We look after the trial lawns at the research garden, and two people spend their mornings walking the plots and dabbing weeds by hand. I'd like a small wheeled robot to do it. It drives over the grass by itself, looks down with a camera on a mast, stops at each weed and gives it one short squirt of water-based weedkiller. Our own workshop will build it, one this year, so people with hand tools must be able to take it apart and mend it.

The plots are fairly level, cut at 35 mm and often damp, though we stay in when it rains. It should do at least 0.25 m/s, run 1.5 hours on a charge and turn round inside a 0.7 m circle. It must stop for things ahead and keep its distance from the border on its left. It travels in a 500 x 250 x 400 mm crate and should weigh under 2.5 kg with 50 g of liquid aboard. The mast will get knocked, so allow 10 N sideways at the camera.

Each weed needs 0.4 to 0.7 ml on a patch no wider than 125 mm, and one filling should do 60 weeds. Nothing may drip between weeds or when the power goes. The liquid container has to come off for filling and rinsing at a tap. Our software runs on a Raspberry Pi 4 (85 x 56 mm, holes on 58 x 49) with its camera module (25 x 24 mm, holes on 21 x 12.5). It needs the lens at least 280 mm up, looking straight down, ahead of the wheels. Our chargers suit 11.1 V lithium packs.

## Design

## What the lawn asks of the drive

At the 2.5 kg limit the rover weighs 24.5 N, or 6.1 N a wheel. With rolling resistance on grass taken as 0.2, driving straight takes 4.9 N × 0.056 m / 4 = 0.07 N m a wheel. Turning is the harder case and decides the layout. For bumps I take three times the static wheel load, 18 N.

The tyres are 112 x 55 mm, on a wheelbase of 202 and a track of 140.

| Way of turning | At the brief's limits | Result |
|---|---|---|
| Steered front wheels, 30° lock | Radius 202 / tan 30° = 350 mm; the nose, 391 mm ahead of the rear axle, sweeps 2 × √(350² + 391²) = 1.05 m | Too wide for 0.7 m |
| Two driven rear wheels run against each other, front wheels free | Turning couple 2 × 6.1 × 0.07 = 0.85 N m, against 2 × 6.1 × 0.202 = 2.5 N m to drag the front tyres sideways, both times friction | Can't turn |
| Four driven wheels, one side against the other | 0.7 × 6.1 × 0.056 × 202 / 246 = 0.20 N m a wheel | Chosen |

Each wheel gets a 12 V gear motor rated at 0.4 N m and 57 rpm. That is 0.31 m/s on 11.1 V and 0.28 m/s at 10.2 V, where the rover parks itself.

## Fitting 128 mm of motor between tyres 85 mm apart

Two motors back to back, each 62 mm long with its cap, and 4 mm between them need 128 mm. Moving the tyres out to clear them makes the rover about 240 mm wide, which leaves 5 mm a side in the crate, and hangs the wheel load 25 mm beyond the gearbox bush. So the motors reach into the rims.

This puts the wheel load only 3.5 mm beyond the bush. Skidding adds at most 4.3 N × 56 mm = 0.24 N m of bending, or about 46 MPa where the flat of the 4 mm shaft begins.

A bent aluminium bracket, 2 mm thick, follows each motor into the rim. Its arm is 24 mm wide and passes the 43 mm bore with 1.5 mm to spare. A bump gives 18 N × 34 mm / 16 mm³ = 38 MPa, against a yield near 190 MPa. A brass hub carries the torque from the shaft to the wheel.

## A frame for one build

A 6 mm plywood deck lies 10 mm above the tyres and takes the batteries and most of the boards. Pine blocks carry the rear brackets. A printed carrier holds the front ones and backs the mast's screws. A printed spine ties the two ends together underneath, and its trough keeps the motor leads out of the grass.

## Seeing the weed and hitting it

The lens hangs 315 mm up and 117 mm ahead of the tyres. The nozzle sits 26 mm behind it, so the camera follows a weed until it lies under the nozzle. The sight line to that spot passes the spray arm's nose by 3 mm. The rover stops to spray, because a 0.15 s pulse on the move would smear over 46 mm.

The mast post is 14 x 8 mm in a socket 35 mm deep. A 10 N sideways knock bends it at the socket's mouth by 10 × 124 / 149 = 8 MPa. With the twist from the boom's overhang the combined stress is about 12 MPa, against some 40 MPa for solid PETG along its layers.

The compass sits in the head, about 170 mm from the valve's coil, between stainless bolts.

## Half a millilitre, then nothing

A tank on the mast, 150 mm above the nozzle, would give 0.015 bar and a dribble. A small diaphragm pump (0.5 l/min free, 2.8 bar shut) meets a 0.8 mm cone nozzle at 1.5 bar and 3.9 ml/s. A 0.15 s pulse is then 0.58 ml at 12 V, and somewhat less while the pump starts. The 40° cone from 151 mm up wets a patch 110 mm across.

A pump alone would let the hose drain after each pulse. A normally closed valve therefore sits directly above the nozzle, and about 0.1 ml stays below its seat. The driver board cuts any commanded pulse after 0.6 s.

The tank is a 60 ml jar in a spring clip. It lifts out and unscrews from its cap.

## Materials and processes for a single unit

With one to build, nothing may need a mould or die.

| Pieces | Material | Process | What it asks of the shape |
|---|---|---|---|
| Deck, pump pad | Plywood | Routed | Flat outlines, holes from above |
| Motor and tail blocks | Pine | Sawn, drilled | Straight cuts |
| Carrier, spine, mast foot, mast, head, lid, camera cradle, sensor holders, spray arm, pump tray, switch bracket | PETG | Filament printing | A flat face to start on; mast and mast foot bend along their layers |
| Rims, tank clip | PA12 | Nylon powder printing | No supports; suits the deep web and upright springs |
| Motor brackets | Aluminium 5052-H32 | Laser cut, bent | One thickness, 2 mm inside radius |
| Hubs | Brass C360 | Turned from hexagon bar | The bar's flats drive the wheel |
| Bead rings | Aluminium 6061-T6 | Turned from tube | Plain ring |
| Driver board | FR4 | Etched, soldered | A flat plate, drilled for relay, terminals and headers |

Motors, tyres, pump, valve, nozzle, jar, hoses, batteries, sensors and the remaining boards are bought.

## Power and wiring

An 11.1 V, 2.6 Ah pack feeds motors, pump and valve through a 5 A fuse and a toggle switch. Its greatest load is 2 × 1.94 + 0.4 + 0.17 + 0.03 = 4.5 A. The two motors of a side share one bridge, whose 1.94 A limit just covers their peak of 2 × 0.95 A. A separate 22 Wh power bank keeps the computer running when the switch is off.

No cable crosses a moving joint. The right motors' leads drop through the deck, and the left ones go round its edge. The pressure hose rises from the pump to the valve; the suction hose runs under the deck.

## Assembly and service

1. Screw the blocks, the carrier with its inserts, and the mast foot to the deck.
2. Add the four drives, each built on its bracket, then the spine.
3. Bolt the spray arm to the mast foot, and push in the mast with its head.
4. Press the breadboard onto its pad, then fit pump, tank, hoses, the other boards and switch.
5. Put on the wheels, then the batteries, and plug in the jumpers.

A wheel comes off with one M4 screw. Two spare wheels with their tyres on, which aren't in the model yet, are needed too, one for each side because the chevrons point one way. The nozzle unscrews for cleaning. A motor needs its wheel and the spine off first. The batteries peel off hook-and-loop pads, and so does the breadboard once the pump is unscrewed and moved aside. The breadboard's pad lifts it by 1 mm, and over a 4 mm pump pad the pump's motor would then touch it. The pump pad is therefore 6 mm thick, like the deck, which leaves 2 mm between them.

## Check against the brief

| Target | Verdict |
|---|---|
| Crate 500 x 250 x 400 | Met: 452 x 210 x 356 mm |
| Under 2.5 kg | To be weighed: about 2.4 kg with the liquid, even if the prints were solid, is an estimate only 4% under, without the shields, guard, strap and second front sensor still to be added; if it comes out over, the pine blocks must be hollowed |
| 0.25 m/s | Met: 0.28 m/s at the parking voltage |
| 0.7 m turning circle | To be tested on grass: 0.58 m about the rover's middle |
| 35 mm grass | Met: 43 mm under the motors |
| 1.5 h | To be tested: 16 W × 1.5 h = 24 Wh, from 29 + 22 Wh |
| Lens at 280 mm, ahead of the wheels | Met: 315 mm |
| 10 N at the camera | Strength to be tested: about 12 MPa in the post if solid, but it is printed half filled and must be made solid. Missed if the rover has to stay upright: 10 N × 0.32 m = 3.2 N m, against 24.5 N × 0.0975 m = 2.4 N m, tips it; the buyer has yet to say whether it may, and if not, the mast needs a joint that folds sideways at about 6 N at the camera |
| 0.4 to 0.7 ml a weed | To be tested: 0.58 ml at 12 V, less the pump's start |
| Patch up to 125 mm | Met: 110 mm |
| 60 weeds a filling | To be tested with the dose: about 40 ml above the strainer's windows / 0.58 = 69, but 36 / 0.58 = 62 when empty hoses take some 4 ml first; above 0.6 ml a weed the pulse must be shortened |
| No drips | To be tested: the valve shuts without power |
| Obstacles ahead, border on the left | Missed ahead, to be tested on the left: one ultrasonic module each way; the front one sits 256 mm up and may miss low things. Before release a second one, which the model doesn't have, must look ahead from low on the front carrier; its height has to be found by trial, so that 35 mm grass doesn't set it off |
| Container off for filling and rinsing | Met: the jar lifts out of its clip and unscrews from the cap |
| Hand tools | Partly met: screws, bolts, plugs and hook-and-loop pads, but the tyres are glued to their rims, so a worn one is changed with its whole wheel, from two spares that must be added |
| Pi 4 and camera module | Met: holes on 58 x 49 and 21 x 12.5 mm |
| 11.1 V chargers | Met for the drive pack; the power bank charges by USB |
| Damp grass | To be tested: the motors have no seals and the boards no cover; both need splash shields first |

These weak spots stay open until mended before release:

- Boards and breadboard are open, so rain is out and jumpers may shake loose; a strap must hold them down.
- The wheels have no encoders; heading relies on the compass, and a trial must show whether encoders have to be added.
- The side sensor stands 15 mm outside the tyre and meets an obstacle first; it needs a guard.
- The left motor leads can snag at the deck's edge; they should get their own hole through it.
- The spray arm hides the ground just behind the nozzle from the camera, so the software must back up after an overrun.

design.py (build123d, millimetres) builds the pieces and their assembly, and ends with product, the parts list, where each made piece names the folder of its shop programs. Its other words: bodies: what moves as one, the first standing still; joins: how the copies of a body hold; joints: a tree, each at 0 in the pose drawn; holds_by: the pair that keeps a setting, or hand, or load; stops: copies that meet at the end of a range; rolls: how it runs on the floor; cables: drawn only; order: each copy with the way it comes from, and how far; show: about six seconds of the product at work; along: threaded on before the wire is fixed; in_place: wound, tied or threaded where it sits; yearly: how many are made in a year; spec: the ratings, loads, sizes and flows of such a product; drives: what moves each axis; tools: tool points with their payload. Part 1 of 3:

FILE: design.py
import math

from build123d import *


# Weeding rover. It drives toward -x; its left side is -y.
# It is skid-steered: each wheel has a gear motor, and the two of a side run together on one H-bridge.
# With the sides run against each other all four tyres slip along their own tracks, so the rover turns about its middle:
#   rate = 2 x 0.31 m/s x TRACK / (TRACK^2 + WHEELBASE^2) = 82 degrees/s
#   torque of a wheel = 0.7 (friction) x 5.8 N x 0.056 m x WHEELBASE / hypot(TRACK, WHEELBASE) = 0.19 N m, of 0.4 rated

BASE = (Align.CENTER, Align.CENTER, Align.MIN)
TOP = (Align.CENTER, Align.CENTER, Align.MAX)
UP, DOWN = (0, 0, 1), (0, 0, -1)
FORE, AFT = (-1, 0, 0), (1, 0, 0)
LEFT, RIGHT = (0, -1, 0), (0, 1, 0)
SIDES = (-1, 1)

# Holes and play
M3_CLEAR, M2_5_CLEAR, M4_CLEAR = 3.4, 2.8, 4.5
SINK_D = 6.7  # ISO 10642 M3 head
WOOD_SINK_D = 6  # head of a 3 mm wood screw
WOOD_PILOT, PILOT_2_9, PILOT_2_0 = 2, 2.4, 1.7
INSERT_D, INSERT_L, INSERT_HOLE = 4, 6, 8
PLAY = 0.3  # between printed pieces that slide together
LEAD_IN, BORE_LEAD = 0.5, 0.3  # chamfers of turned pieces
PITCH = 2.54  # of pin headers and the breadboard

# Wheels: z runs outward from the tyre's middle
WHEELBASE, TRACK = 202, 140
TYRE_D, TYRE_W = 112, 55
AXLE_Z = TYRE_D / 2
LUGS = 18
GROOVE = [(-2, 0, 53.5, 1.5), (8, 13, 52, 3.4), (17, 21, 51, 3.8), (23, 25, 48.5, 3.6), (29, 27, 45, 3)]  # z, twist, floor radius, half the floor
SIDEWALL_RIDGES = [(42.5, 26.9), (28.5, 23.3)]  # radius, z
BEAD_D, BEAD_Z = 47, 21.5
RING_D, RING_BORE, RING_W, RING_EDGE = 51, 45.5, 3, 0.5
RIM_WELL, RIM_DISH = 43, 41
WEB_Z, WEB_T, SPOKES = 13, 3, 6
HUB_AF, HUB_L, HUB_COLLAR_D, HUB_HEX_L = 12, 14, 11, 6  # 12 mm hobby wheel hexagon
HUB_SCREW_Z, HUB_BORE_L, HUB_FACE_D = 4, 7.5, 11.4
WASHER_T, DECK_WASHER_T = 0.8, 0.5

# Wheel drives: 25 mm gear motor of 170:1, 56 long without its end cap, with a 4 mm D shaft and two M3 holes 17 apart
MOTOR_D, GEARBOX_L, CAN_D, CAN_L, MOTOR_CAP_L = 25, 25, 24.4, 31, 6
MOTOR_L = GEARBOX_L + CAN_L + MOTOR_CAP_L
MOTOR_LEAD_Y, MOTOR_LEAD_WAY = 10, (2.2, 4)  # outlet of the leads in the cap
MOTOR_HOLES, MOTOR_BOSS_D, MOTOR_BOSS_H = 17, 7, 2.5
SHAFT_D, SHAFT_L, SHAFT_FLAT, FLAT_L = 4, 12, 1.5, 8
MOTOR_FACE = MOTOR_L + 2  # the caps of a pair stand 4 apart
BRACKET_T, BRACKET_R, BRACKET_W, BRACKET_RISE = 2, 2, 24, 14
FLANGE_W, FLANGE_Y, FLANGE_R = 60, (7, 36), 4
BRACKET_SCREW_X, BRACKET_SCREW_Y = 24, (12, 28)

# Deck and what carries it
DECK_L, DECK_W, DECK_T, DECK_X, DECK_TOP = 328, 180, 6, -2, 128
DECK_UNDER = DECK_TOP - DECK_T
DECK_CORNER = 1.5  # eased against splinters
BLOCK_W, BLOCK_UNDER = 72, AXLE_Z + BRACKET_RISE + BRACKET_T
BLOCK_H = DECK_UNDER - BLOCK_UNDER
BLOCK_FRONT, BLOCK_SEAM, BLOCK_SLANT, TAIL_T = 60, 116, 7, 18
BLOCK_SCREWS = [(x, s * 20) for x in (84, 104) for s in SIDES]
TAIL_SCREWS = [(BLOCK_SEAM + TAIL_T / 2, s * 20) for s in SIDES]
FRONT, REAR = -WHEELBASE / 2, WHEELBASE / 2
FLANGE_HOLES = [(e * BRACKET_SCREW_X, s * y) for e in SIDES for s in SIDES for y in BRACKET_SCREW_Y]  # of both brackets, from their axle
BRACKET_SCREWS = [(axle + x, y) for axle in (FRONT, REAR) for x, y in FLANGE_HOLES]
SPINE_SCREWS = [(e * (REAR - BRACKET_SCREW_X), s * BRACKET_SCREW_Y[0]) for e in SIDES for s in SIDES]
PILOT_DEEP = 17
CARRIER_W, CARRIER_FRONT, CARRIER_BACK = 64, -64, 46  # from the axle
CARRIER_WALL, CARRIER_PLATE, CARRIER_BOSS_D, INSERT_BOSS_D = 2, 3, 6.4, 9
CARRIER_SCREWS = [(-65, s * 16) for s in SIDES]
SPINE_W, SPINE_UNDER, SPINE_DEEP, SPINE_SLIM = 34, 62, 20, 11
SPINE_STEP, SPINE_END = -33, 84
TROUGH_W, TROUGH_FLOOR, TROUGH_L, TROUGH_MOUTH = 29, 2.4, 130, 14  # the motors' leads lie in the spine, clear of the grass
RIB_X, RIB_T, RIB_WAY, DRAIN_X, DRAIN_D = (-45, 4, 40), 2.4, (5, 4), (-55, -20, 22, 52), 4
LEAD_LANE = MOTOR_FACE - MOTOR_L + MOTOR_CAP_L / 2
MOTOR_LEAD_HOLE, LEAD_HOLE_D = (22, -16), 8

# Mast
MAST_X, MAST_W, MAST_T = -165, 14, 8
MAST_BOTTOM, MAST_KNEE, BOOM_ANGLE = 180, 268, 37
SLEEVE_L, SLEEVE_W, SLEEVE_TOP = 18, 16, 215
FOOT_L, FOOT_W, FOOT_T, GUSSET_H = 44, 44, 5, 24
FOOT_SCREWS = [(x, s * 16) for x in (-158, -138) for s in SIDES]
MAST_SCREW_Z, MAST_SCREW_SEAT, SPOT_FACE_D = 197, 6.5, 6.2
HEAD_X, HEAD_L, HEAD_W, HEAD_H, HEAD_TOP, HEAD_WALL = -276.5, 25, 38, 17.5, 348, 2
HEAD_UNDER = HEAD_TOP - HEAD_H
HEAD_BOLTS = [(0, s * 15.5) for s in SIDES]
LID_T, LID_LIP = 1.5, 0.8
KNOB_D, KNOB_H, KNOB_FLUTES = 8, 6, 12  # heads of the two long bolts
TONGUE_L, TONGUE_H, TONGUE_SCREW_X = 20, 8, -2.5
CLIP_L, CLIP_W, CLIP_H, CLIP_WAY = 6, 8, 5, (5, 3.5)  # cable clips on the far side
CLIP_Z, CLIP_ALONG = 232, (25, 90)
COMPASS_L, COMPASS_W, COMPASS_POST, COMPASS_HOLES = 14, 20, 11.5, 15
CAMERA_L, CAMERA_W, CAMERA_T = 24, 25, 1
CAMERA_HOLES = [(x, s * 10.5) for x in (-10, 2.5) for s in SIDES]  # 21 x 12.5 camera module pattern
LENS_X = 2.5
CRADLE_T, CRADLE_POST, CRADLE_BOSS = 2.5, 9.5, 3
CRADLE_UNDER = HEAD_UNDER - CRADLE_POST - CRADLE_T

# Ultrasonic modules and their holders
SONAR_L, SONAR_W, PCB_T, SONAR_CAN_D, SONAR_CAN_H, SONAR_PITCH = 45, 20, 1.6, 16, 12, 26
SONAR_HOLE_X, SONAR_HOLE_Y, SONAR_PIN_Z, SONAR_PLUG_Y = 20.3, 7.8, -2, -13
SIDE_SONAR_X, SIDE_SONAR_Z = -73.5, 126
HOLDER_L, HOLDER_T, HOLDER_Z = 58, 9, (113, 137)
HOLDER_LIP, HOLDER_LIP_T = 17, 4
HOLDER_SCREWS = [(SIDE_SONAR_X + s * 18, -DECK_W / 2 + 10) for s in SIDES]
FRONT_SONAR_Z, FRONT_REACH = 256, 24
FRONT_FOOT, FRONT_CHEEK, FRONT_SCREW_Z = (-28, -5), 3, (-22, -12)  # below the module's middle

# Spray: tank - strainer - diaphragm pump - solenoid valve - cone nozzle

# Spray arm and the valve in it; along the valve z runs aft from the nozzle
NOZZLE_X, ARM_Z = -248, 169
ARM_D, ARM_NOSE, ARM_END, ARM_EDGE, ARM_SOLE = 22, -10, 60, 1.2, 14
FORK_W, FORK_TOP, FORK_UNDER, FORK_START = 24, -3, -30, 26
ARM_BOLTS = [(MAST_X, ARM_Z + z) for z in (FORK_TOP - 5, FORK_UNDER + 5)]
VALVE_D, VALVE_AF, VALVE_BASE, VALVE_BODY, VALVE_END = 17, 14, -7, 12, 42
VALVE_SCREWS, VALVE_TAPPED = [(1.5, s * 5) for s in SIDES], 6  # off the middle, so that the inlet can only point up
PORT_D, PORT_PITCH, PORT_FLOOR, PORT_WAY = 5, 0.8, 2.6, 9  # M5 ports, and the arm's holes over them
SEAT_D, SEAT_Z, STROKE = 1.5, 4, 0.8
PLUNGER_D, PLUNGER_L, SEAL_D, SEAL_L = 7, 20, 3, 1.5
FITTING_THREAD, FITTING_AF, FITTING_HEX, FITTING_BORE = 3.5, 7, 9, 2
BARB_D, BARB_CREST, BARB_TIP, BARB_L, BARB_LAND = 3.1, 3.7, 2.7, 8, 0.5  # for 3 mm hose
NOZZLE_CONE, NOZZLE_FACE_D, ORIFICE_D, SWIRL_D = 1.5, 3, 0.8, 3.4
HOSE_D, HOSE_BORE, HOSE_BEND = 5, 3, 10
HOSE_WAY = [(-184, -70, 153), (-201, -68, 165), (-204, -61, 185), (-209, -45, 205), (-221, -26, 217), (-241, -6, 212)]
HOSE_HOLES, HOSE_UNDER = [(56, 60.5), (-45, -28)], 110  # the suction hose runs under the deck between these holes
TIE_W, TIE_T, TIE_HEAD = 2.5, 1, (3.6, 5, 4.7)

# Pump, on its tray and a second layer of plywood
PAD_L, PAD_W, PAD_T = 50, 54, 6  # keeps the pump's motor 2 above the breadboard
PAD_X, PAD_Y = DECK_X - (DECK_L - PAD_L) / 2, -(DECK_W - PAD_W) / 2
PUMP_X, PUMP_Y, PUMP_L, PUMP_W, PUMP_H, PUMP_R = -139.5, -68, 33, 34, 28, 3
TRAY_H, TRAY_FLOOR, TRAY_WALL, TRAY_EAR = 6, 2, 1.6, 3
PUMP_Z = DECK_TOP + PAD_T + TRAY_FLOOR
PUMP_BAND, PUMP_COVER = 6, 3
PUMP_CAN_D, PUMP_CAN_L, PUMP_CAN_Y, PUMP_CAN_Z, PUMP_CAP_T, PUMP_BOSS_H, PUMP_SHAFT_D = 22, 25, -4, 15.5, 2.5, 1.5, 2
OUTLET_Y, OUTLET_Z, INLET_Z = -2, 16.5, 9  # inlet on the far side
PUMP_SCREWS, PUMP_TAPPED = [(s * 10, 0) for s in SIDES], 5  # from below
TRAY_SCREWS = [(PUMP_X + s * 10, -43) for s in SIDES]
SPLICE = (-162, -82)

# Tank: a wide-mouth jar with a 53-400 neck, behind the batteries; it lifts out of its clip and unscrews from the cap to be filled, emptied and rinsed
TANK_X, TANK_Y, TANK_D, TANK_H, TANK_WALL, TANK_MOUTH = 100, HOSE_HOLES[0][1], 52, 32, 1.2, 45
CAP_WALL, CAP_SKIRT, CAP_PITCH, ELBOW_D, ELBOW_Z, VENT_D = 1.6, 8, 4.23, 6, 4.6, 1
DIP_D, STRAINER_D, STRAINER_H, STRAINER_GRIP, STRAINER_GAP = 4, 12, 8, 4, 1
CUP_H, CUP_WALL, CUP_FLOOR, CUP_EAR = 18, 1.6, 1.6, 3
JAWS, JAW_W, JAW_SLIT, JAW_GRIP = 3, 8, 1.2, 0.4
TANK_Z = DECK_TOP + CUP_FLOOR
CUP_SCREWS = [(TANK_X + s * 33, TANK_Y) for s in SIDES]

# Electrics
BREAD_X, BREAD_Y, BREAD_L, BREAD_W, BREAD_H = -68.5, -60, 83, 55, 9.5
COLUMNS, STRIP_ROWS, RAIL_ROWS = 30, (1.5, 2.5, 3.5, 4.5, 5.5), (8.5, 9.5)
BREAD_PIN, PIN, PIN_GRIP, PIN_L, PLUG_H = 0.8, 0.64, 0.04, 6, 12
MICRO_L, MICRO_W, MICRO_T, MICRO_PINS, MICRO_X = 51, 21, 1, 20, BREAD_X + PITCH
TAPE_T = 1  # hook-and-loop pads under the breadboard and the batteries
BREAD_TOP = DECK_TOP + TAPE_T + BREAD_H
SPACER_L = 3
BOARD_Z = DECK_TOP + SPACER_L
BOARD_TOP = BOARD_Z + PCB_T
DRIVER_X, DRIVER_Y, DRIVER_L, DRIVER_W, DRIVER_R = 7, -58, 66, 60, 2
DRIVER_HOLES, BOARD_HOLE = [(-14, -26), (29, -6), (-29, 26), (29, 26)], 2.7
TERMINAL_BLOCK_POLES = 2  # poles
TERMINAL_BLOCK_PITCH = 5.08  # pitch
TERMINAL_BLOCK_L = 10.16  # length
TERMINAL_BLOCK_FRONT = 4  # from the pins' row to the wires' side
TERMINAL_BLOCK_BACK = 3.6  # from the pins' row to the back
TERMINAL_BLOCK_H = 10  # height above the board
TERMINAL_BLOCK_PIN = 3.8  # pin length below the board's face
TERMINAL_BLOCK_PIND = 1  # pin diameter
TERMINAL_BLOCK_CAGE = 3.8  # clamp width
TERMINAL_BLOCK_SCREW = 2.5  # screw thread
TERMINAL_HOLE = 1.3
TERMINALS = {"battery": (28.5, 8, 90), "left motor": (-27, -25.5, 0), "right motor": (-6, 25.5, 180), "spray": (28.5, -21, 90), "switch": (17, 25.5, 180)}  # x, y, turn
RELAY_AT, RELAY_L, RELAY_W, RELAY_H = (5.5, -21), 19, 15.5, 15
RELAY_PINS = [(0, 0, 1.3), (1.95, -6.05, 1), (14.15, -6.05, 1.3), (14.2, 6, 1.3), (1.95, 5.95, 1)]  # x, y, hole: SRD relay pattern
HEADERS = {"control": (-29.5, 12, 6), "sense": (22, -8, 2)}  # x, y, ways
COMPUTER_X, COMPUTER_Y, COMPUTER_L, COMPUTER_W = -45.5, 59, 85, 56
COMPUTER_HOLES = [(x, s * 24.5) for x in (-39, 19) for s in SIDES]  # 58 x 49 single-board pattern
GPIO_AT, RIBBON_AT, POWER_PORT_X, USB_PORT_Y, USB_PORT_Z = (-10, 24.5), (4, -16.5), -31.3, (-19, -1), (4, 12)
USB_A, USB_C, USB_MICRO = (12, 4.5, 12), (8.3, 2.4, 6.5), (6.8, 1.8, 5)  # width, height, length of the shell
GRIP_L = 20
BANK_X, BANK_L, BANK_W, BANK_H, BANK_PORT_Y = 102.5, 76, 62, 17, -8
PACK_X, PACK_L, PACK_H, CELLS = 97, 67, 18.4, 3
PACK_W = CELLS * PACK_H
BANK_Z = DECK_TOP + TAPE_T
PACK_Z = BANK_Z + BANK_H + TAPE_T
SWITCH_X, SWITCH_Y, SWITCH_Z, SWITCH_PANEL, SWITCH_TILT = 28, 72, 136, 3, 12.5
SWITCH_SCREWS = [(SWITCH_X + s * 14, SWITCH_Y - 7) for s in SIDES]
DRIVER_SCREWS = [(DRIVER_X + x, DRIVER_Y + y) for x, y in DRIVER_HOLES]
COMPUTER_SCREWS = [(COMPUTER_X + x, COMPUTER_Y + y) for x, y in COMPUTER_HOLES]

# Holes of the deck, as places on the rover
DECK_WOOD_HOLES = BLOCK_SCREWS + TAIL_SCREWS
DECK_BOLTS = TRAY_SCREWS + SWITCH_SCREWS + CUP_SCREWS
DECK_M3_HOLES = FOOT_SCREWS + DECK_BOLTS
DECK_WAYS = [MOTOR_LEAD_HOLE, *HOSE_HOLES]
BOARD_SCREWS = DRIVER_SCREWS + COMPUTER_SCREWS
DECK_PILOTS = BOARD_SCREWS + HOLDER_SCREWS


def section(*points, plane=Plane.XZ):
    """A closed outline; on the XZ plane its points are (radius, z) of a round piece."""
    with BuildSketch(plane) as outline:
        with BuildLine():
            Polyline(*points, close=True)
        make_face()
    return outline.sketch


def shifted(points, x, y=0):
    """Places on the rover, as seen from a piece whose origin is at x, y."""
    return [(px - x, py - y) for px, py in points]


def facing(point, way, across=None):
    """A place whose z points that way."""
    return Location(Plane(origin=point, z_dir=way, x_dir=across or (RIGHT if way[0] else AFT)))


# ---------------------------------------------------------------- chassis


def make_deck():
    with BuildPart() as deck:
        with BuildSketch():
            RectangleRounded(DECK_L, DECK_W, DECK_CORNER)
        extrude(amount=-DECK_T)
        with Locations(*shifted(DECK_WOOD_HOLES, DECK_X)):
            CounterSinkHole(M3_CLEAR / 2, WOOD_SINK_D / 2, counter_sink_angle=90)
        with Locations(*shifted(CARRIER_SCREWS, DECK_X)):
            CounterSinkHole(M3_CLEAR / 2, SINK_D / 2, counter_sink_angle=90)
        with Locations(*shifted(DECK_M3_HOLES, DECK_X)):
            Hole(M3_CLEAR / 2)
        with Locations(*shifted(DECK_PILOTS, DECK_X)):
            Hole(WOOD_PILOT / 2)
        with Locations(*shifted(DECK_WAYS, DECK_X)):
            Hole(LEAD_HOLE_D / 2)
    return deck.part


SPLICE_PINS = [(SPLICE[0], SPLICE[1] + s * TERMINAL_BLOCK_PITCH / 2) for s in SIDES]
SPLICE_HOLE = 1.5
PAD_POCKETS = [(PUMP_X + x, PUMP_Y + y) for x, y in PUMP_SCREWS]  # room for the heads of the pump's screws


def make_pump_pad():
    with BuildPart() as pad:
        with BuildSketch():
            RectangleRounded(PAD_L, PAD_W, DECK_CORNER)
        extrude(amount=-PAD_T)
        with Locations(*shifted(TRAY_SCREWS, PAD_X, PAD_Y)):
            Hole(M3_CLEAR / 2)
        with Locations(*shifted(SPLICE_PINS, PAD_X, PAD_Y)):
            Hole(SPLICE_HOLE / 2)
        with Locations(*shifted(PAD_POCKETS, PAD_X, PAD_Y)):
            Hole(LEAD_HOLE_D / 2)
    return pad.part


def block_pilots(top_screws, start, end):
    """Mouths of the pilot holes in a pine block, whose origin is at its seam with the other block."""
    above = [(x - BLOCK_SEAM, y, BLOCK_H / 2) for x, y in top_screws]
    return above + [(x - BLOCK_SEAM, y, -BLOCK_H / 2) for x, y in BRACKET_SCREWS if start < x < end]


MOTOR_BLOCK_PILOTS = block_pilots(BLOCK_SCREWS, BLOCK_FRONT, BLOCK_SEAM)
TAIL_BLOCK_PILOTS = block_pilots(TAIL_SCREWS, BLOCK_SEAM, BLOCK_SEAM + TAIL_T)


def make_motor_block():
    front = BLOCK_FRONT - BLOCK_SEAM
    with BuildPart() as block:
        extrude(section((0, -BLOCK_H / 2), (0, BLOCK_H / 2), (front, BLOCK_H / 2), (front + BLOCK_SLANT, -BLOCK_H / 2)), BLOCK_W / 2, both=True)
        with Locations(*MOTOR_BLOCK_PILOTS):
            Cylinder(WOOD_PILOT / 2, 2 * PILOT_DEEP, mode=Mode.SUBTRACT)
    return block.part


def make_tail_block():
    with BuildPart() as block:
        Box(TAIL_T, BLOCK_W, BLOCK_H, align=(Align.MIN, Align.CENTER, Align.CENTER))
        with Locations(*TAIL_BLOCK_PILOTS):
            Cylinder(WOOD_PILOT / 2, 2 * PILOT_DEEP, mode=Mode.SUBTRACT)
    return block.part


def make_front_carrier():
    """A box that is open below; origin on the front axle."""
    top, sole, step = DECK_UNDER - AXLE_Z, BLOCK_UNDER - AXLE_Z, SPINE_UNDER + SPINE_DEEP + 1 - AXLE_Z
    flange, under, inside = FLANGE_W / 2, top - CARRIER_PLATE, CARRIER_W - 2 * CARRIER_WALL
    inserts = [(x, y, top) for x, y in shifted(FOOT_SCREWS + CARRIER_SCREWS, FRONT)]
    posts = [(x, y, sole) for x, y in FLANGE_HOLES]
    with BuildPart() as carrier:
        with BuildSketch(Plane.XZ):
            Polygon((CARRIER_FRONT, top), (CARRIER_FRONT, top - 8), (-flange, sole), (flange, sole), (flange, step), (CARRIER_BACK - 5, step),
                    (CARRIER_BACK - 5, top - 20), (CARRIER_BACK, top - 14), (CARRIER_BACK, top), align=None)
            with BuildSketch(mode=Mode.PRIVATE) as window:
                Polygon((CARRIER_FRONT + 8, top - 9), (-flange - 2, sole + 12), (-flange - 2, top - 9), align=None)
                fillet(window.vertices(), 2)
            add(window.sketch, mode=Mode.SUBTRACT)
        extrude(amount=CARRIER_W / 2, both=True)
        with BuildSketch(Plane.XY.offset(under)):
            with Locations(((CARRIER_FRONT + CARRIER_BACK) / 2, 0)):
                Rectangle(CARRIER_BACK - CARRIER_FRONT - 2 * CARRIER_WALL, inside)
            with GridLocations(2 * BRACKET_SCREW_X, 1, 2, 1):
                Rectangle(CARRIER_WALL, inside, mode=Mode.SUBTRACT)  # cross walls
        extrude(amount=-top, mode=Mode.SUBTRACT)
        with BuildSketch(Plane.XY.offset(top)):
            RectangleRounded(2 * BRACKET_SCREW_X - 10, inside - 8, 4)
        extrude(amount=-CARRIER_PLATE, mode=Mode.SUBTRACT)
        with Locations(*[(x, math.copysign(inside / 2, y), z) for x, y, z in posts if abs(y) == BRACKET_SCREW_Y[1]]):
            Box(CARRIER_BOSS_D, 2 * CARRIER_WALL, top - sole, align=BASE)  # the outer posts run into the side walls
        with Locations(*posts):
            Cylinder(CARRIER_BOSS_D / 2, top - sole, align=BASE)
            Cylinder(PILOT_2_9 / 2, PILOT_DEEP, align=BASE, mode=Mode.SUBTRACT)
        with Locations(*inserts):
            Cylinder(INSERT_BOSS_D / 2, INSERT_HOLE, align=TOP)
            Cylinder(INSERT_D / 2, INSERT_HOLE, align=TOP, mode=Mode.SUBTRACT)
    return carrier.part


def make_spine():
    """A trough; a tongue at each end lies under the motor brackets."""
    tongue, shoulder = BLOCK_UNDER - BRACKET_T - SPINE_UNDER, FRONT + FLANGE_W / 2 + 1
    with BuildPart() as spine:
        extrude(section((-SPINE_END, 0), (SPINE_END, 0), (SPINE_END, tongue), (BLOCK_FRONT, tongue), (BLOCK_FRONT - 6, SPINE_SLIM), (SPINE_STEP + 1, SPINE_SLIM),
                        (SPINE_STEP, SPINE_DEEP), (shoulder, SPINE_DEEP), (shoulder, tongue), (-SPINE_END, tongue)), SPINE_W / 2, both=True)
        fillet([edge for edge in spine.edges().filter_by(Axis.Z) if edge.center().Z < tongue], 3)
        with BuildSketch(Plane.XY.offset(TROUGH_FLOOR)):
            RectangleRounded(TROUGH_L, TROUGH_W, 3)
            with Locations(*[(x, 0) for x in RIB_X]):
                Rectangle(RIB_T, TROUGH_W, mode=Mode.SUBTRACT)
            with GridLocations(2 * SPINE_END, 1, 2, 1):
                Rectangle(2 * SPINE_END - TROUGH_L + 2, TROUGH_MOUTH)
        extrude(amount=SPINE_DEEP, mode=Mode.SUBTRACT)
        with Locations(*[(x, s * LEAD_LANE, TROUGH_FLOOR) for x in RIB_X for s in SIDES]):
            Box(RIB_T, *RIB_WAY, align=BASE, mode=Mode.SUBTRACT)  # the ribs hold the leads down
        with Locations(*[(x, 0) for x in DRAIN_X]):
            Hole(DRAIN_D / 2)
        with Locations(*SPINE_SCREWS):
            Hole(M3_CLEAR / 2)
    return spine.part


def make_motor_bracket():
    """Origin in the middle of the motor's face; +y is outward."""
    inner, outer = (y - MOTOR_FACE for y in FLANGE_Y)
    top = BRACKET_RISE + BRACKET_T
    with BuildPart() as bracket:
        with BuildSketch(Plane.YZ) as side:
            Polygon((0, 0), (BRACKET_T, 0), (BRACKET_T, top), (outer, top), (outer, BRACKET_RISE), (0, BRACKET_RISE), align=None)
            fillet(side.vertices().sort_by_distance((BRACKET_T, top, 0))[0], BRACKET_R + BRACKET_T)
            fillet(side.vertices().sort_by_distance((0, BRACKET_RISE, 0))[0], BRACKET_R)
        extrude(amount=BRACKET_W / 2, both=True)
        with BuildSketch(Plane.XY.offset(BRACKET_RISE)):
            with Locations((0, (inner + outer) / 2)):
                RectangleRounded(FLANGE_W, outer - inner, FLANGE_R)
            with Locations(*[(e * BRACKET_SCREW_X, y - MOTOR_FACE) for e in SIDES for y in BRACKET_SCREW_Y]):
                Circle(M3_CLEAR / 2, mode=Mode.SUBTRACT)
        extrude(amount=BRACKET_T)
        with BuildSketch(Plane.XZ):
            Circle(BRACKET_W / 2)
        extrude(amount=-BRACKET_T)
        with BuildSketch(Plane.XZ):
            Circle((MOTOR_BOSS_D + PLAY) / 2)
            with GridLocations(MOTOR_HOLES, 1, 2, 1):
                Circle(M3_CLEAR / 2)
        extrude(amount=-BRACKET_T, mode=Mode.SUBTRACT)
    return bracket.part


# ---------------------------------------------------------------- wheels


def make_gear_motor():
    """Origin in the gearbox's face; y is up. A closed cap covers the tags, and grips the two leads."""
    with BuildPart() as motor:
        Cylinder(MOTOR_D / 2, GEARBOX_L, align=TOP)
        chamfer(motor.edges().group_by(Axis.Z)[-1], 0.3)
        Cylinder(CAN_D / 2, GEARBOX_L + CAN_L, align=TOP)
        with Locations((0, 0, -MOTOR_L)):
            Cylinder(MOTOR_D / 2, MOTOR_CAP_L, align=BASE)
        chamfer(motor.edges().group_by(Axis.Z)[0], 0.5)
        with Locations((0, MOTOR_LEAD_Y, MOTOR_CAP_L / 2 - MOTOR_L)):
            Box(MOTOR_D, *MOTOR_LEAD_WAY, mode=Mode.SUBTRACT)
        Cylinder(MOTOR_BOSS_D / 2, MOTOR_BOSS_H, align=BASE)  # bronze bush
        Cylinder(SHAFT_D / 2 + 0.02, 16, mode=Mode.SUBTRACT)
        with GridLocations(MOTOR_HOLES, 1, 2, 1):
            Cylinder(1.5, 4, align=TOP, mode=Mode.SUBTRACT)
    return motor.part


def make_gear_motor_shaft():
    with BuildPart() as shaft:
        with Locations((0, 0, SHAFT_L)):
            Cylinder(SHAFT_D / 2 - 0.01, SHAFT_L + 7.9, align=TOP)
            chamfer(shaft.edges().group_by(Axis.Z)[-1], 0.3)
            with Locations((0, SHAFT_FLAT + 1)):
                Box(SHAFT_D, 2, FLAT_L, align=TOP, mode=Mode.SUBTRACT)
    return shaft.part


def make_wheel_hub():
    collar = HUB_L - HUB_HEX_L
    with BuildPart() as hub:
        with BuildSketch():
            RegularPolygon(HUB_AF / 2, 6, major_radius=False)
        extrude(amount=HUB_L)
        revolve(section((SHAFT_D / 2, BORE_LEAD), (SHAFT_D / 2 + BORE_LEAD, 0), (HUB_COLLAR_D / 2 - LEAD_IN, 0), (HUB_COLLAR_D / 2, LEAD_IN), (HUB_COLLAR_D / 2, collar),
                        (HUB_FACE_D / 2 + HUB_HEX_L, collar), (HUB_FACE_D / 2, HUB_L), (SHAFT_D / 2, HUB_L)), mode=Mode.INTERSECT)  # shaft bore, then M4 for the wheel
        with Locations(facing((0, 0, HUB_SCREW_Z), RIGHT)):
            Cylinder(1.5, HUB_AF, align=BASE, mode=Mode.SUBTRACT)  # M3 set screw
    return hub.part


def make_rim():
    """Barrel, inner bead flange, seat of the bead ring, spoked web and the hub's socket."""
    edge, seat = BEAD_Z + RING_W, RING_BORE / 2 - 0.2
    with BuildPart() as rim:
        revolve(section((RIM_WELL / 2 + 0.6, -edge), (RING_D / 2, -edge), (RING_D / 2, -BEAD_Z), (BEAD_D / 2, -BEAD_Z), (BEAD_D / 2, BEAD_Z), (seat, BEAD_Z),
                        (seat, edge - 0.4), (seat - 0.4, edge), (RIM_DISH / 2, edge), (RIM_DISH / 2 - 1, WEB_Z + WEB_T + 2), (RIM_DISH / 2 - 3, WEB_Z + WEB_T),
                        (0, WEB_Z + WEB_T), (0, WEB_Z), (RIM_WELL / 2 - 2, WEB_Z), (RIM_WELL / 2, WEB_Z - 2), (RIM_WELL / 2, 0.6 - edge)))
        with PolarLocations(13.5, SPOKES, 30):
            Hole(3.5)
        with BuildSketch(Plane.XY.offset(WEB_Z)):
            Circle(9.5)
            RegularPolygon((HUB_AF + PLAY) / 2, 6, major_radius=False, mode=Mode.SUBTRACT)
        extrude(amount=0.5 - HUB_HEX_L)
        Hole(M4_CLEAR / 2)
    return rim.part


def make_bead_ring():
    with BuildPart() as ring:
        Cylinder(RING_D / 2, RING_W, align=BASE)
        Hole(RING_BORE / 2)
        chamfer(ring.edges().group_by(Axis.Z)[-1], RING_EDGE)
    return ring.part


def make_tyre():
    """A hollow monster truck tyre with staggered chevron lugs."""
    crown, bead = TYRE_D / 2, BEAD_D / 2 + 0.05
    grooves = []
    for side in SIDES:
        with BuildPart() as groove:
            for z, twist, floor, half in GROOVE:
                with BuildSketch(Plane.XY.offset(side * z).rotated((0, 0, twist + side * 90 / LUGS))) as cut:
                    Polygon((floor, -half), (crown + 3, -half - 3), (crown + 3, half + 3), (floor, half), align=None)
                    fillet(cut.vertices().group_by(Axis.X)[0], 0.6 * half)
            loft()
        grooves.append(groove.part)
    with BuildPart() as tyre:
        with BuildSketch(Plane.XZ):
            with BuildLine():
                Polyline((BEAD_D / 2 + 3, 17), (bead, 17), (bead, BEAD_Z), (RING_D / 2 + 0.5, BEAD_Z))
                ThreePointArc((RING_D / 2 + 0.5, BEAD_Z), (39, TYRE_W / 2), (51, 23.8))
                ThreePointArc((51, 23.8), (54.8, 17.5), (crown, 10))
                Polyline((crown, 10), (crown, 0), (crown - 6.3, 0))
                ThreePointArc((crown - 6.3, 0), (49.3, 12), (46.8, 21))
                ThreePointArc((46.8, 21), (37, 24.8), (BEAD_D / 2 + 3, 17))
            make_face()
            with Locations(*SIDEWALL_RIDGES):
                Circle(0.7)
            mirror(about=Plane.XZ)
        revolve()
        with PolarLocations(0, LUGS):
            add(grooves, mode=Mode.SUBTRACT, clean=False)
    return tyre.part


# ---------------------------------------------------------------- mast


def make_mast_foot():
    front = -SLEEVE_L / 2
    with BuildPart() as foot:
        with BuildSketch() as flange:
            with Locations((front + FOOT_L / 2, 0)):
                Rectangle(FOOT_L, FOOT_W)
            fillet(flange.vertices().group_by(Axis.X)[-1], 5)
            with Locations(*shifted(FOOT_SCREWS, MAST_X)):
                Circle(M3_CLEAR / 2, mode=Mode.SUBTRACT)
        extrude(amount=FOOT_T)
        Box(SLEEVE_L, SLEEVE_W, SLEEVE_TOP - DECK_TOP, align=BASE)
        chamfer(foot.edges().group_by(Axis.Z)[-1], 0.6)
        extrude(section((-front, FOOT_T), (front + FOOT_L - 2, FOOT_T), (-front, FOOT_T + GUSSET_H)), FOOT_T / 2, both=True)
        with Locations((0, 0, MAST_BOTTOM - DECK_TOP)):
            Box(MAST_W + PLAY, MAST_T + PLAY, SLEEVE_TOP, align=BASE, mode=Mode.SUBTRACT)
        with Locations(*[facing((x - MAST_X, 0, z - DECK_TOP), RIGHT) for x, z in ARM_BOLTS]):
            Cylinder(M3_CLEAR / 2, SLEEVE_W, mode=Mode.SUBTRACT)
        with Locations(facing((0, SLEEVE_W / 2, MAST_SCREW_Z - DECK_TOP), RIGHT)):
            CounterBoreHole(M3_CLEAR / 2, SPOT_FACE_D / 2, SLEEVE_W / 2 - MAST_SCREW_SEAT, SLEEVE_W / 2)
    return foot.part


BOOM_SLOPE = math.tan(math.radians(BOOM_ANGLE))
BOOM_DEPTH = MAST_W / math.cos(math.radians(BOOM_ANGLE))  # measured upright
BOOM_WAY = (-math.cos(math.radians(BOOM_ANGLE)), 0, math.sin(math.radians(BOOM_ANGLE)))


def on_boom(distance, y=0):
    """A point on the boom's centre line, that far from the post's."""
    z = MAST_KNEE + MAST_W / 2 * BOOM_SLOPE - BOOM_DEPTH / 2
    return (MAST_X + BOOM_WAY[0] * distance, y, z + BOOM_WAY[2] * distance)


def make_mast():
    half, knee = MAST_W / 2, MAST_KNEE - MAST_BOTTOM
    end = HEAD_X + HEAD_L / 2 - MAST_X
    high = knee + (half - end) * BOOM_SLOPE
    crown, floor = high - 2 * BOOM_SLOPE, HEAD_UNDER + HEAD_WALL - MAST_BOTTOM
    home = Vector(MAST_X, 0, MAST_BOTTOM)
    clips = [Plane((0, MAST_T / 2, CLIP_Z - MAST_BOTTOM), UP, RIGHT), *[Plane(Vector(on_boom(d, MAST_T / 2)) - home, BOOM_WAY, RIGHT) for d in CLIP_ALONG]]
    with BuildPart() as mast:
        extrude(section((0.8 - half, 0), (half - 0.8, 0), (half, 1.5), (half, knee), (end + 2, crown), (end, crown),
                        (end, floor + TONGUE_H), (end - TONGUE_L, floor + TONGUE_H), (end - TONGUE_L, floor),
                        (end, floor), (end, high - BOOM_DEPTH), (-half, knee + MAST_W * BOOM_SLOPE - BOOM_DEPTH), (-half, 1.5)), MAST_T / 2, both=True)
        with Locations(*clips):
            Box(CLIP_L, CLIP_W, CLIP_H, align=BASE)
            Box(CLIP_L, *CLIP_WAY, align=BASE, mode=Mode.SUBTRACT)
        with Locations(facing((0, MAST_T / 2, MAST_SCREW_Z - MAST_BOTTOM), RIGHT), (HEAD_X + TONGUE_SCREW_X - MAST_X, 0, floor + TONGUE_H)):
            Cylinder(PILOT_2_9 / 2, TONGUE_H, align=TOP, mode=Mode.SUBTRACT)
        with Locations(*[facing((-half, 0, FRONT_SONAR_Z + z - MAST_BOTTOM), FORE) for z in FRONT_SCREW_Z]):
            Cylinder(PILOT_2_9 / 2, 9, align=TOP, mode=Mode.SUBTRACT)
    return mast.part


COMPASS_SCREWS = [(0, s * COMPASS_HOLES / 2) for s in SIDES]
HEAD_NOTCH_X, HEAD_NOTCH = 7, 4


def make_mast_head():
    with BuildPart() as head:
        Box(HEAD_L, HEAD_W, HEAD_H, align=BASE)
        fillet(head.edges().filter_by(Axis.Z), 1)
        with BuildSketch(Plane.XY.offset(HEAD_WALL)):
            Rectangle(HEAD_L - 2 * HEAD_WALL, HEAD_W - 2 * HEAD_WALL)
            with Locations(*HEAD_BOLTS):
                Circle(3, mode=Mode.SUBTRACT)
        extrude(amount=HEAD_H, mode=Mode.SUBTRACT)
        with Locations(*COMPASS_SCREWS):
            Cylinder(2.5, COMPASS_POST, align=BASE)
        with Locations(*[(x, y, COMPASS_POST) for x, y in COMPASS_SCREWS]):
            Hole(PILOT_2_0 / 2, 6.5)
        with Locations((HEAD_L / 2, 0, HEAD_WALL)):
            Box(3 * HEAD_WALL, MAST_T + PLAY, TONGUE_H + PLAY, align=BASE, mode=Mode.SUBTRACT)  # window for the boom's tongue
        with Locations((HEAD_NOTCH_X, HEAD_W / 2, HEAD_H)):
            Box(HEAD_NOTCH, 3 * HEAD_WALL, HEAD_NOTCH, align=TOP, mode=Mode.SUBTRACT)  # way of the compass lead
        with Locations(*HEAD_BOLTS):
            Hole(M2_5_CLEAR / 2)
        with Locations((TONGUE_SCREW_X, 0)):
            Hole(M3_CLEAR / 2)
    return head.part


def make_head_lid():
    with BuildPart() as lid:
        with BuildSketch():
            RectangleRounded(HEAD_L + 2 * LID_LIP, HEAD_W + 2 * LID_LIP, 1 + LID_LIP)
            with Locations(*HEAD_BOLTS):
                Circle(M2_5_CLEAR / 2, mode=Mode.SUBTRACT)
        extrude(amount=LID_T)
    return lid.part


def make_camera_cradle():
    with BuildPart() as cradle:
        with BuildSketch() as plate:
            Rectangle(HEAD_L + 1, HEAD_W)
            chamfer(plate.vertices(), 4)
        extrude(amount=CRADLE_T)
        with Locations(*CAMERA_HOLES):
            Cylinder(2.3, CRADLE_T + CRADLE_BOSS, align=BASE)
            Hole(PILOT_2_0 / 2)
        with Locations(*HEAD_BOLTS):
            Cylinder(2.75, CRADLE_T + CRADLE_POST, align=BASE)
            Hole(M2_5_CLEAR / 2)
        with Locations((LENS_X, 0)):
            Box(12, 12, CRADLE_T, align=BASE, mode=Mode.SUBTRACT)
    return cradle.part


def make_side_holder():
    """Origin on the deck's edge, level with the module's middle."""
    low, high = (z - SIDE_SONAR_Z for z in HOLDER_Z)
    with BuildPart() as holder:
        with BuildSketch(Plane.XZ):
            with Locations((0, (low + high) / 2)):
                RectangleRounded(HOLDER_L, high - low, 1)
            with Locations((0, DECK_UNDER - SIDE_SONAR_Z)):
                Rectangle(36, 11, align=(Align.CENTER, Align.MIN), mode=Mode.SUBTRACT)  # room for the module's chips
            with Locations((0, high)):
                Rectangle(12, high, mode=Mode.SUBTRACT)  # and for its pins
            with Locations(*[(s * SONAR_HOLE_X, s * SONAR_HOLE_Y) for s in SIDES]):
                Circle(PILOT_2_0 / 2, mode=Mode.SUBTRACT)
        extrude(amount=HOLDER_T)
        with BuildSketch(Plane.XY.offset(DECK_UNDER - SIDE_SONAR_Z)):
            Rectangle(HOLDER_L - 8, HOLDER_LIP, align=(Align.CENTER, Align.MIN))
            with Locations(*shifted(HOLDER_SCREWS, SIDE_SONAR_X, -DECK_W / 2)):
                Circle(M3_CLEAR / 2, mode=Mode.SUBTRACT)
        extrude(amount=-HOLDER_LIP_T)
    return holder.part


def make_front_holder():
    """Origin in the middle of the module's back; the post's face is FRONT_REACH aft."""
    low, high = FRONT_FOOT
    way, bar = 12, -SONAR_W / 2 - 1  # room for the plug; the bar's lower edge
    with BuildPart() as holder:
        with Locations((FRONT_REACH, 0, low)):
            Box(FRONT_CHEEK, way + 2 * FRONT_CHEEK, high - low, align=(Align.MAX, Align.CENTER, Align.MIN))
        extrude(section((0, high), (0, low + 10), (FRONT_REACH - 8, low + 10), (FRONT_REACH, low + 2), (FRONT_REACH, high)), way / 2 + FRONT_CHEEK, both=True)
        with Locations((0, 0, bar)):
            Box(6, SONAR_L + 1, high - bar, align=(Align.MIN, Align.CENTER, Align.MIN))
        Box(FRONT_REACH - FRONT_CHEEK, way, -2 * low, align=(Align.MIN, Align.CENTER, Align.CENTER), mode=Mode.SUBTRACT)
        with Locations(*[facing((0, s * SONAR_HOLE_X, -SONAR_HOLE_Y), AFT) for s in SIDES]):
            Hole(PILOT_2_0 / 2)
        with Locations(*[facing((FRONT_REACH, 0, z), AFT) for z in FRONT_SCREW_Z]):
            Hole(M3_CLEAR / 2)
    return holder.part


# ---------------------------------------------------------------- spray


def make_spray_arm():
    """Origin on the valve's axis, above the nozzle."""
    r, post = ARM_D / 2, MAST_X - NOZZLE_X
    root, end = post - SLEEVE_L / 2, post + SLEEVE_L / 2
    with BuildPart() as fork:
        extrude(section((FORK_START, -r), (root - 4, FORK_UNDER), (end, FORK_UNDER), (end, FORK_TOP), (FORK_START, FORK_TOP)), FORK_W / 2, both=True)
        with BuildSketch():
            Polygon((FORK_START, 0), (end, 0), (end, FORK_W / 2), (ARM_END, FORK_W / 2), (FORK_START, ARM_SOLE / 2), align=None)
            mirror(about=Plane.XZ)
            with Locations((post, 0)):
                Rectangle(SLEEVE_L + PLAY, SLEEVE_W + PLAY, mode=Mode.SUBTRACT)
        extrude(amount=FORK_UNDER, dir=UP, mode=Mode.INTERSECT)
    with BuildPart() as arm:
        with BuildSketch(Plane.YZ.offset(ARM_NOSE)):
            Circle(r)
            with Locations((0, -r)):
                Rectangle(ARM_SOLE, r, align=(Align.CENTER, Align.MIN))
        extrude(amount=ARM_END - ARM_NOSE)
        revolve(section((ARM_NOSE, 0), (ARM_NOSE, r - ARM_EDGE), (ARM_NOSE + ARM_EDGE + 3, r + 3), (ARM_END, r + 3), (ARM_END, 0)), Axis.X, mode=Mode.INTERSECT)
        add(fork.part)
        with BuildSketch(Plane.YZ.offset(VALVE_BASE)):
            Circle((VALVE_D + PLAY) / 2)
            Rectangle(ARM_D, VALVE_AF + PLAY, mode=Mode.INTERSECT)  # flats that clock the valve
        extrude(amount=end - VALVE_BASE, mode=Mode.SUBTRACT)
        with Locations(facing((VALVE_BODY - 2, 0, 0), AFT)):
            Cylinder((VALVE_D + PLAY) / 2, end, align=BASE, mode=Mode.SUBTRACT)
            Cone(VALVE_AF / 2, (VALVE_D + PLAY) / 2, 2, align=TOP, mode=Mode.SUBTRACT)
        Hole(PORT_WAY / 2)
        with Locations(*[facing((ARM_NOSE, y, z), FORE) for z, y in VALVE_SCREWS]):
            CounterSinkHole(M3_CLEAR / 2, SINK_D / 2, VALVE_BASE - ARM_NOSE, 90)
        with Locations(*[facing((x - NOZZLE_X, 0, z - ARM_Z), RIGHT) for x, z in ARM_BOLTS]):
            Hole(M3_CLEAR / 2)
    return arm.part


def make_solenoid_valve():
    """Inlet at +x, outlet at -x. Its own spring, which shuts it without power, is not drawn"""
    flat = VALVE_AF / 2
    with BuildPart() as valve:
        with BuildSketch(Plane.XY.offset(VALVE_BASE)):
            Circle(VALVE_D / 2)
            Rectangle(VALVE_AF, VALVE_D, mode=Mode.INTERSECT)
        extrude(amount=VALVE_BODY - VALVE_BASE)
        with Locations((0, 0, VALVE_BODY)):
            Cylinder(VALVE_D / 2, VALVE_END - VALVE_BODY, align=BASE)  # coil
        chamfer(valve.edges().group_by(Axis.Z)[-1], 1)
        with Locations(*[(x, y, VALVE_BASE) for x, y in VALVE_SCREWS]):
            Cylinder(1.5, VALVE_TAPPED, align=BASE, mode=Mode.SUBTRACT)
        with Locations(*[facing((way[0] * flat, 0, 0), way) for way in (AFT, FORE)]):
            Hole(PORT_D / 2, flat - PORT_FLOOR)
        with Locations(facing((SEAT_D / 2, 0, 0), FORE)):
            Cylinder(SEAT_D / 2, flat, align=BASE, mode=Mode.SUBTRACT)
        with Locations((0, 0, 0), (PORT_FLOOR, 0, 0)):
            Cylinder(SEAT_D / 2, SEAT_Z, align=BASE, mode=Mode.SUBTRACT)  # the orifice, and the way from the inlet
        with Locations((0, 0, SEAT_Z)):
            Cylinder(PLUNGER_D / 2 + 0.05, SEAL_L + PLUNGER_L + STROKE, align=BASE, mode=Mode.SUBTRACT)
    return valve.part


def make_solenoid_plunger():
    with BuildPart() as plunger:
        with Locations((0, 0, SEAT_Z + SEAL_L)):
            Cylinder(PLUNGER_D / 2, PLUNGER_L, align=BASE)
            Cylinder(SEAL_D / 2, SEAL_L, align=TOP)  # rubber seal
    return plunger.part


def barb():
    """A tail for 3 mm hose that stands on the origin."""
    half = BARB_L / 2
    with BuildPart() as tail:
        revolve(section((0, 0), (BARB_D / 2, 0), (BARB_D / 2, half), (BARB_CREST / 2, half), (BARB_CREST / 2, half + BARB_LAND), (BARB_TIP / 2, BARB_L), (0, BARB_L)))
    return tail.part


def fitting_body():
    """M5 stud and long hexagon; origin in the sealing face."""
    with BuildPart() as body:
        with BuildSketch():
            RegularPolygon(FITTING_AF / 2, 6, major_radius=False)
        extrude(amount=FITTING_HEX)
        Cylinder(PORT_D / 2, FITTING_THREAD, align=TOP)
    return body.part


def make_hose_fitting():
    with BuildPart() as fitting:
        add(fitting_body())
        with Locations((0, 0, FITTING_HEX)):
            add(barb())
        Hole(FITTING_BORE / 2)
    return fitting.part


NOZZLE_L = FITTING_HEX + NOZZLE_CONE


def make_nozzle():
    """Two slanted holes in its core spin the liquid in a swirl chamber, and it leaves the orifice as a cone."""
    core, chamber = FITTING_HEX - 5, FITTING_HEX - 2
    with BuildPart() as nozzle:
        add(fitting_body())
        with Locations((0, 0, FITTING_HEX)):
            Cone(FITTING_AF / 2 - 0.2, NOZZLE_FACE_D / 2, NOZZLE_CONE, align=BASE)
        with Locations((0, 0, core)):
            Cylinder(SWIRL_D / 2, core + FITTING_THREAD, align=TOP, mode=Mode.SUBTRACT)
        revolve(section((0, chamber), (SWIRL_D / 2, chamber), (SWIRL_D / 2, FITTING_HEX - 1), (ORIFICE_D / 2, NOZZLE_L - 1), (ORIFICE_D / 2, NOZZLE_L - 0.4),
                        (ORIFICE_D, NOZZLE_L), (0, NOZZLE_L)), mode=Mode.SUBTRACT)
        with Locations(*[facing((s * 0.8, 0, (core + chamber) / 2), (0, s * 0.35, 1)) for s in SIDES]):
            Cylinder(0.55, chamber - core + 1, mode=Mode.SUBTRACT)
    return nozzle.part


PUMP_OUTLET, PUMP_INLET = (-PUMP_L / 2, OUTLET_Y, OUTLET_Z), (0, PUMP_W / 2, INLET_Z)
PUMP_TAIL = (PUMP_L / 2 + PUMP_CAN_L, PUMP_CAN_Y, PUMP_CAN_Z)


def make_pump():
    """Head and motor can; origin under the head."""
    seam = PUMP_COVER - PUMP_L / 2
    with BuildPart() as pump:
        with BuildSketch(Plane.XY.offset(PUMP_H)):
            RectangleRounded(PUMP_L + 1.6, PUMP_W + 1.6, PUMP_R + 0.8)
        extrude(amount=-PUMP_BAND)
        fillet(pump.edges().group_by(Axis.Z)[-1], 2)
        with BuildSketch():
            RectangleRounded(PUMP_L, PUMP_W, PUMP_R)
        extrude(amount=PUMP_H - PUMP_BAND)
        with BuildSketch(Plane.YZ.offset(seam)):
            with Locations((0, PUMP_H / 2)):
                Rectangle(PUMP_W + 4, PUMP_H + 4)
                Rectangle(PUMP_W - 0.8, PUMP_H - 0.8, mode=Mode.SUBTRACT)
        extrude(amount=0.5, mode=Mode.SUBTRACT)  # seam of the port cover
        with Locations(facing(PUMP_TAIL, AFT)):
            Cylinder(PUMP_CAN_D / 2, PUMP_CAN_L + PUMP_R, align=TOP)
        with Locations(facing(PUMP_OUTLET, FORE)):
            add(barb())
            Hole(FITTING_BORE / 2, (PUMP_L + FITTING_BORE) / 2)
        with Locations(facing(PUMP_INLET, RIGHT)):
            add(barb())
            Hole(FITTING_BORE / 2, PUMP_W / 2 - OUTLET_Y)
        with Locations((0, OUTLET_Y, (INLET_Z + OUTLET_Z) / 2)):
            Cylinder(FITTING_BORE, OUTLET_Z - INLET_Z + 2 * FITTING_BORE, mode=Mode.SUBTRACT)
        with Locations(*PUMP_SCREWS):
            Cylinder(1.5, PUMP_TAPPED, align=BASE, mode=Mode.SUBTRACT)
    return pump.part


def make_pump_end_cap():
    with BuildPart() as cap:
        Cylinder(PUMP_CAN_D / 2, PUMP_CAP_T, align=BASE)
        fillet(cap.edges().group_by(Axis.Z)[-1], 1.2)
        Cylinder(3.2, PUMP_CAP_T + PUMP_BOSS_H, align=BASE)  # rear bearing
        Hole(PUMP_SHAFT_D / 2 + 0.02)
    return cap.part


def make_pump_shaft():
    with BuildPart() as shaft:
        with Locations((0, 0, 0.1)):
            Cylinder(PUMP_SHAFT_D / 2 - 0.01, PUMP_CAP_T + PUMP_BOSS_H - 0.5, align=BASE)
    return shaft.part


def make_pump_tray():
    with BuildPart() as tray:
        with BuildSketch():
            RectangleRounded(PUMP_L + PLAY + 2 * TRAY_WALL, PUMP_W + PLAY + 2 * TRAY_WALL, PUMP_R + TRAY_WALL)
        extrude(amount=TRAY_H)
        with BuildSketch():
            RectangleRounded(PUMP_L - 2, TRAY_SCREWS[0][1] - PUMP_Y + 5.5, 4, align=(Align.CENTER, Align.MIN))
        extrude(amount=TRAY_EAR)
        with BuildSketch(Plane.XY.offset(TRAY_FLOOR)):
            RectangleRounded(PUMP_L + PLAY, PUMP_W + PLAY, PUMP_R)
        extrude(amount=TRAY_H, mode=Mode.SUBTRACT)
        with Locations(*shifted(TRAY_SCREWS, PUMP_X, PUMP_Y), *PUMP_SCREWS):
            Hole(M3_CLEAR / 2)
    return tray.part


def make_tank():
    inside, neck = TANK_D / 2 - TANK_WALL, TANK_H - CAP_SKIRT
    with BuildPart() as tank:
        Cylinder(TANK_D / 2, TANK_H, align=BASE)
        fillet(tank.edges().group_by(Axis.Z)[0], 2)
        revolve(section((0, TANK_WALL), (inside - 1, TANK_WALL), (inside, TANK_WALL + 1), (inside, neck - 2), (TANK_MOUTH / 2, neck), (TANK_MOUTH / 2, TANK_H), (0, TANK_H)), mode=Mode.SUBTRACT)
    return tank.part


DIP_L = TANK_H - TANK_WALL - STRAINER_GAP - STRAINER_H + STRAINER_GRIP
TANK_OUTLET = (-ELBOW_D / 2, 0, ELBOW_Z)


def make_tank_cap():
    """Origin in the jar's mouth."""
    with BuildPart() as cap:
        with Locations((0, 0, CAP_WALL)):
            Cylinder(TANK_D / 2 + CAP_WALL, CAP_SKIRT + CAP_WALL, align=TOP)
        fillet(cap.edges().group_by(Axis.Z)[-1], 1)
        Cylinder(TANK_D / 2, CAP_SKIRT, align=TOP, mode=Mode.SUBTRACT)
        Box(ELBOW_D, ELBOW_D, ELBOW_Z + ELBOW_D / 2, align=BASE)
        Cylinder(DIP_D / 2, DIP_L, align=TOP)
        with Locations(facing(TANK_OUTLET, FORE)):
            add(barb())
        with Locations(facing((FITTING_BORE / 2, 0, ELBOW_Z), FORE)):
            Cylinder(FITTING_BORE / 2, ELBOW_D + BARB_L, align=BASE, mode=Mode.SUBTRACT)
        with Locations((0, 0, ELBOW_Z)):
            Cylinder(FITTING_BORE / 2 + 0.2, DIP_L + ELBOW_Z, align=TOP, mode=Mode.SUBTRACT)
        with Locations((ELBOW_D, 0)):
            Hole(VENT_D / 2)
    return cap.part

def make_strainer():
    """Origin in its top. The 0.15 mm mesh over its windows is not drawn"""
    room = STRAINER_H - STRAINER_GRIP - 1
    with BuildPart() as strainer:
        Cylinder(STRAINER_D / 2, STRAINER_H, align=TOP)
        Hole(DIP_D / 2, STRAINER_GRIP)
        with Locations((0, 0, -STRAINER_GRIP)):
            Cylinder(STRAINER_D / 2 - 1, room, align=TOP, mode=Mode.SUBTRACT)
            with PolarLocations(STRAINER_D / 2 - 1, 6):
                Box(3, 3, room, align=TOP, mode=Mode.SUBTRACT)
    return strainer.part


def make_tank_clip():
    """A cup with three springy jaws, drawn a little closer than the jar."""
    bore = TANK_D / 2 + PLAY
    with BuildPart() as cup:
        with BuildSketch():
            SlotCenterToCenter(CUP_SCREWS[1][0] - CUP_SCREWS[0][0], 10)
            with Locations(*shifted(CUP_SCREWS, TANK_X, TANK_Y)):
                Circle(M3_CLEAR / 2, mode=Mode.SUBTRACT)
        extrude(amount=CUP_EAR)
        revolve(section((0, 0), (bore + CUP_WALL, 0), (bore + CUP_WALL, CUP_H), (0, CUP_H)))
        revolve(section((0, CUP_FLOOR), (bore, CUP_FLOOR), (bore, CUP_H - LEAD_IN), (bore + LEAD_IN, CUP_H), (0, CUP_H)), mode=Mode.SUBTRACT)
        with Locations((0, 0, CUP_FLOOR)):
            with PolarLocations(bore, JAWS, 90):
                with GridLocations(1, JAW_W + JAW_SLIT, 1, 2):
                    Box(4 * CUP_WALL, JAW_SLIT, CUP_H, align=BASE, mode=Mode.SUBTRACT)
        with BuildPart(mode=Mode.PRIVATE) as pad:
            extrude(section((0.4, CUP_H - 7), (0.4, CUP_H - 0.6), (-PLAY - JAW_GRIP, CUP_H - 3), (-PLAY - JAW_GRIP, CUP_H - 4.5)), JAW_W / 4, both=True)
        with PolarLocations(bore, JAWS, 90):
            add(pad.part)
    return cup.part


HOSE_FREE = 1  # of each barb
PUMP_HOME = Vector(PUMP_X, PUMP_Y, PUMP_Z)
HOSE_START, HOSE_END = PUMP_HOME + Vector(PUMP_OUTLET) - Vector(HOSE_FREE, 0, 0), Vector(NOZZLE_X, 0, ARM_Z + VALVE_AF / 2 + FITTING_HEX + HOSE_FREE)
SUCTION_START = Vector(TANK_X - HOSE_FREE, TANK_Y, TANK_Z + TANK_H) + Vector(TANK_OUTLET)
SUCTION_END = PUMP_HOME + Vector(PUMP_INLET) + Vector(0, HOSE_FREE, 0)


def hose_along(way):
    """The way starts at the origin and leaves it toward -x."""
    with BuildPart() as hose:
        with BuildSketch(Plane.YZ) as wall:
            Circle(HOSE_D / 2)
            Circle(HOSE_BORE / 2, mode=Mode.SUBTRACT)
        sweep(wall.sketch, way)
    return hose.part


def make_pressure_hose():
    end = HOSE_END - HOSE_START
    off, on = Vector(-BARB_L - HOSE_FREE, 0, 0), end + Vector(0, 0, BARB_L)
    with BuildLine() as way:
        Line((0, 0, 0), off)
        Spline(off, *[Vector(p) - HOSE_START for p in HOSE_WAY], on, tangents=(FORE, DOWN), tangent_scalars=(1, 1))
        Line(on, end)
    return hose_along(way.wire())


def make_suction_hose():
    down, up = HOSE_HOLES
    corners = [SUCTION_START, (*down, SUCTION_START.Z), (*down, HOSE_UNDER), (*up, HOSE_UNDER), (*up, SUCTION_END.Z), (SUCTION_END.X, up[1], SUCTION_END.Z), SUCTION_END]
    with BuildLine() as way:
        FilletPolyline(*[Vector(p) - SUCTION_START for p in corners], radius=HOSE_BEND)
    return hose_along(way.wire())


def make_cable_tie():
    """Drawn tight round a hose or four jumpers, with its tail cut off."""
    with BuildPart() as tie:
        Cylinder(HOSE_D / 2 + TIE_T, TIE_W)
        with Locations((HOSE_D / 2, 0)):
            Box(*TIE_HEAD, align=(Align.MIN, Align.CENTER, Align.CENTER))
        Hole(HOSE_D / 2 - 0.1)
    return tie.part


# ---------------------------------------------------------------- electrics


def row(count):
    return [(n - (count - 1) / 2) * PITCH for n in range(count)]


def terminal_pins(x, y, turn):
    c, s = math.cos(math.radians(turn)), math.sin(math.radians(turn))
    return [(x + e * c * TERMINAL_BLOCK_PITCH / 2, y + e * s * TERMINAL_BLOCK_PITCH / 2) for e in SIDES]


def make_driver_board():
    with BuildPart() as board:
        with BuildSketch():
            RectangleRounded(DRIVER_L, DRIVER_W, DRIVER_R)
            with Locations(*DRIVER_HOLES):
                Circle(BOARD_HOLE / 2, mode=Mode.SUBTRACT)
            with Locations(*[pin for place in TERMINALS.values() for pin in terminal_pins(*place)]):
                Circle(TERMINAL_HOLE / 2, mode=Mode.SUBTRACT)
            with Locations(*[(x, y + step) for x, y, ways in HEADERS.values() for step in row(ways)]):
                Circle(0.5, mode=Mode.SUBTRACT)
            for x, y, hole in RELAY_PINS:
                with Locations((RELAY_AT[0] + x, RELAY_AT[1] + y)):
                    Circle(hole / 2, mode=Mode.SUBTRACT)
        extrude(amount=PCB_T)
    return board.part
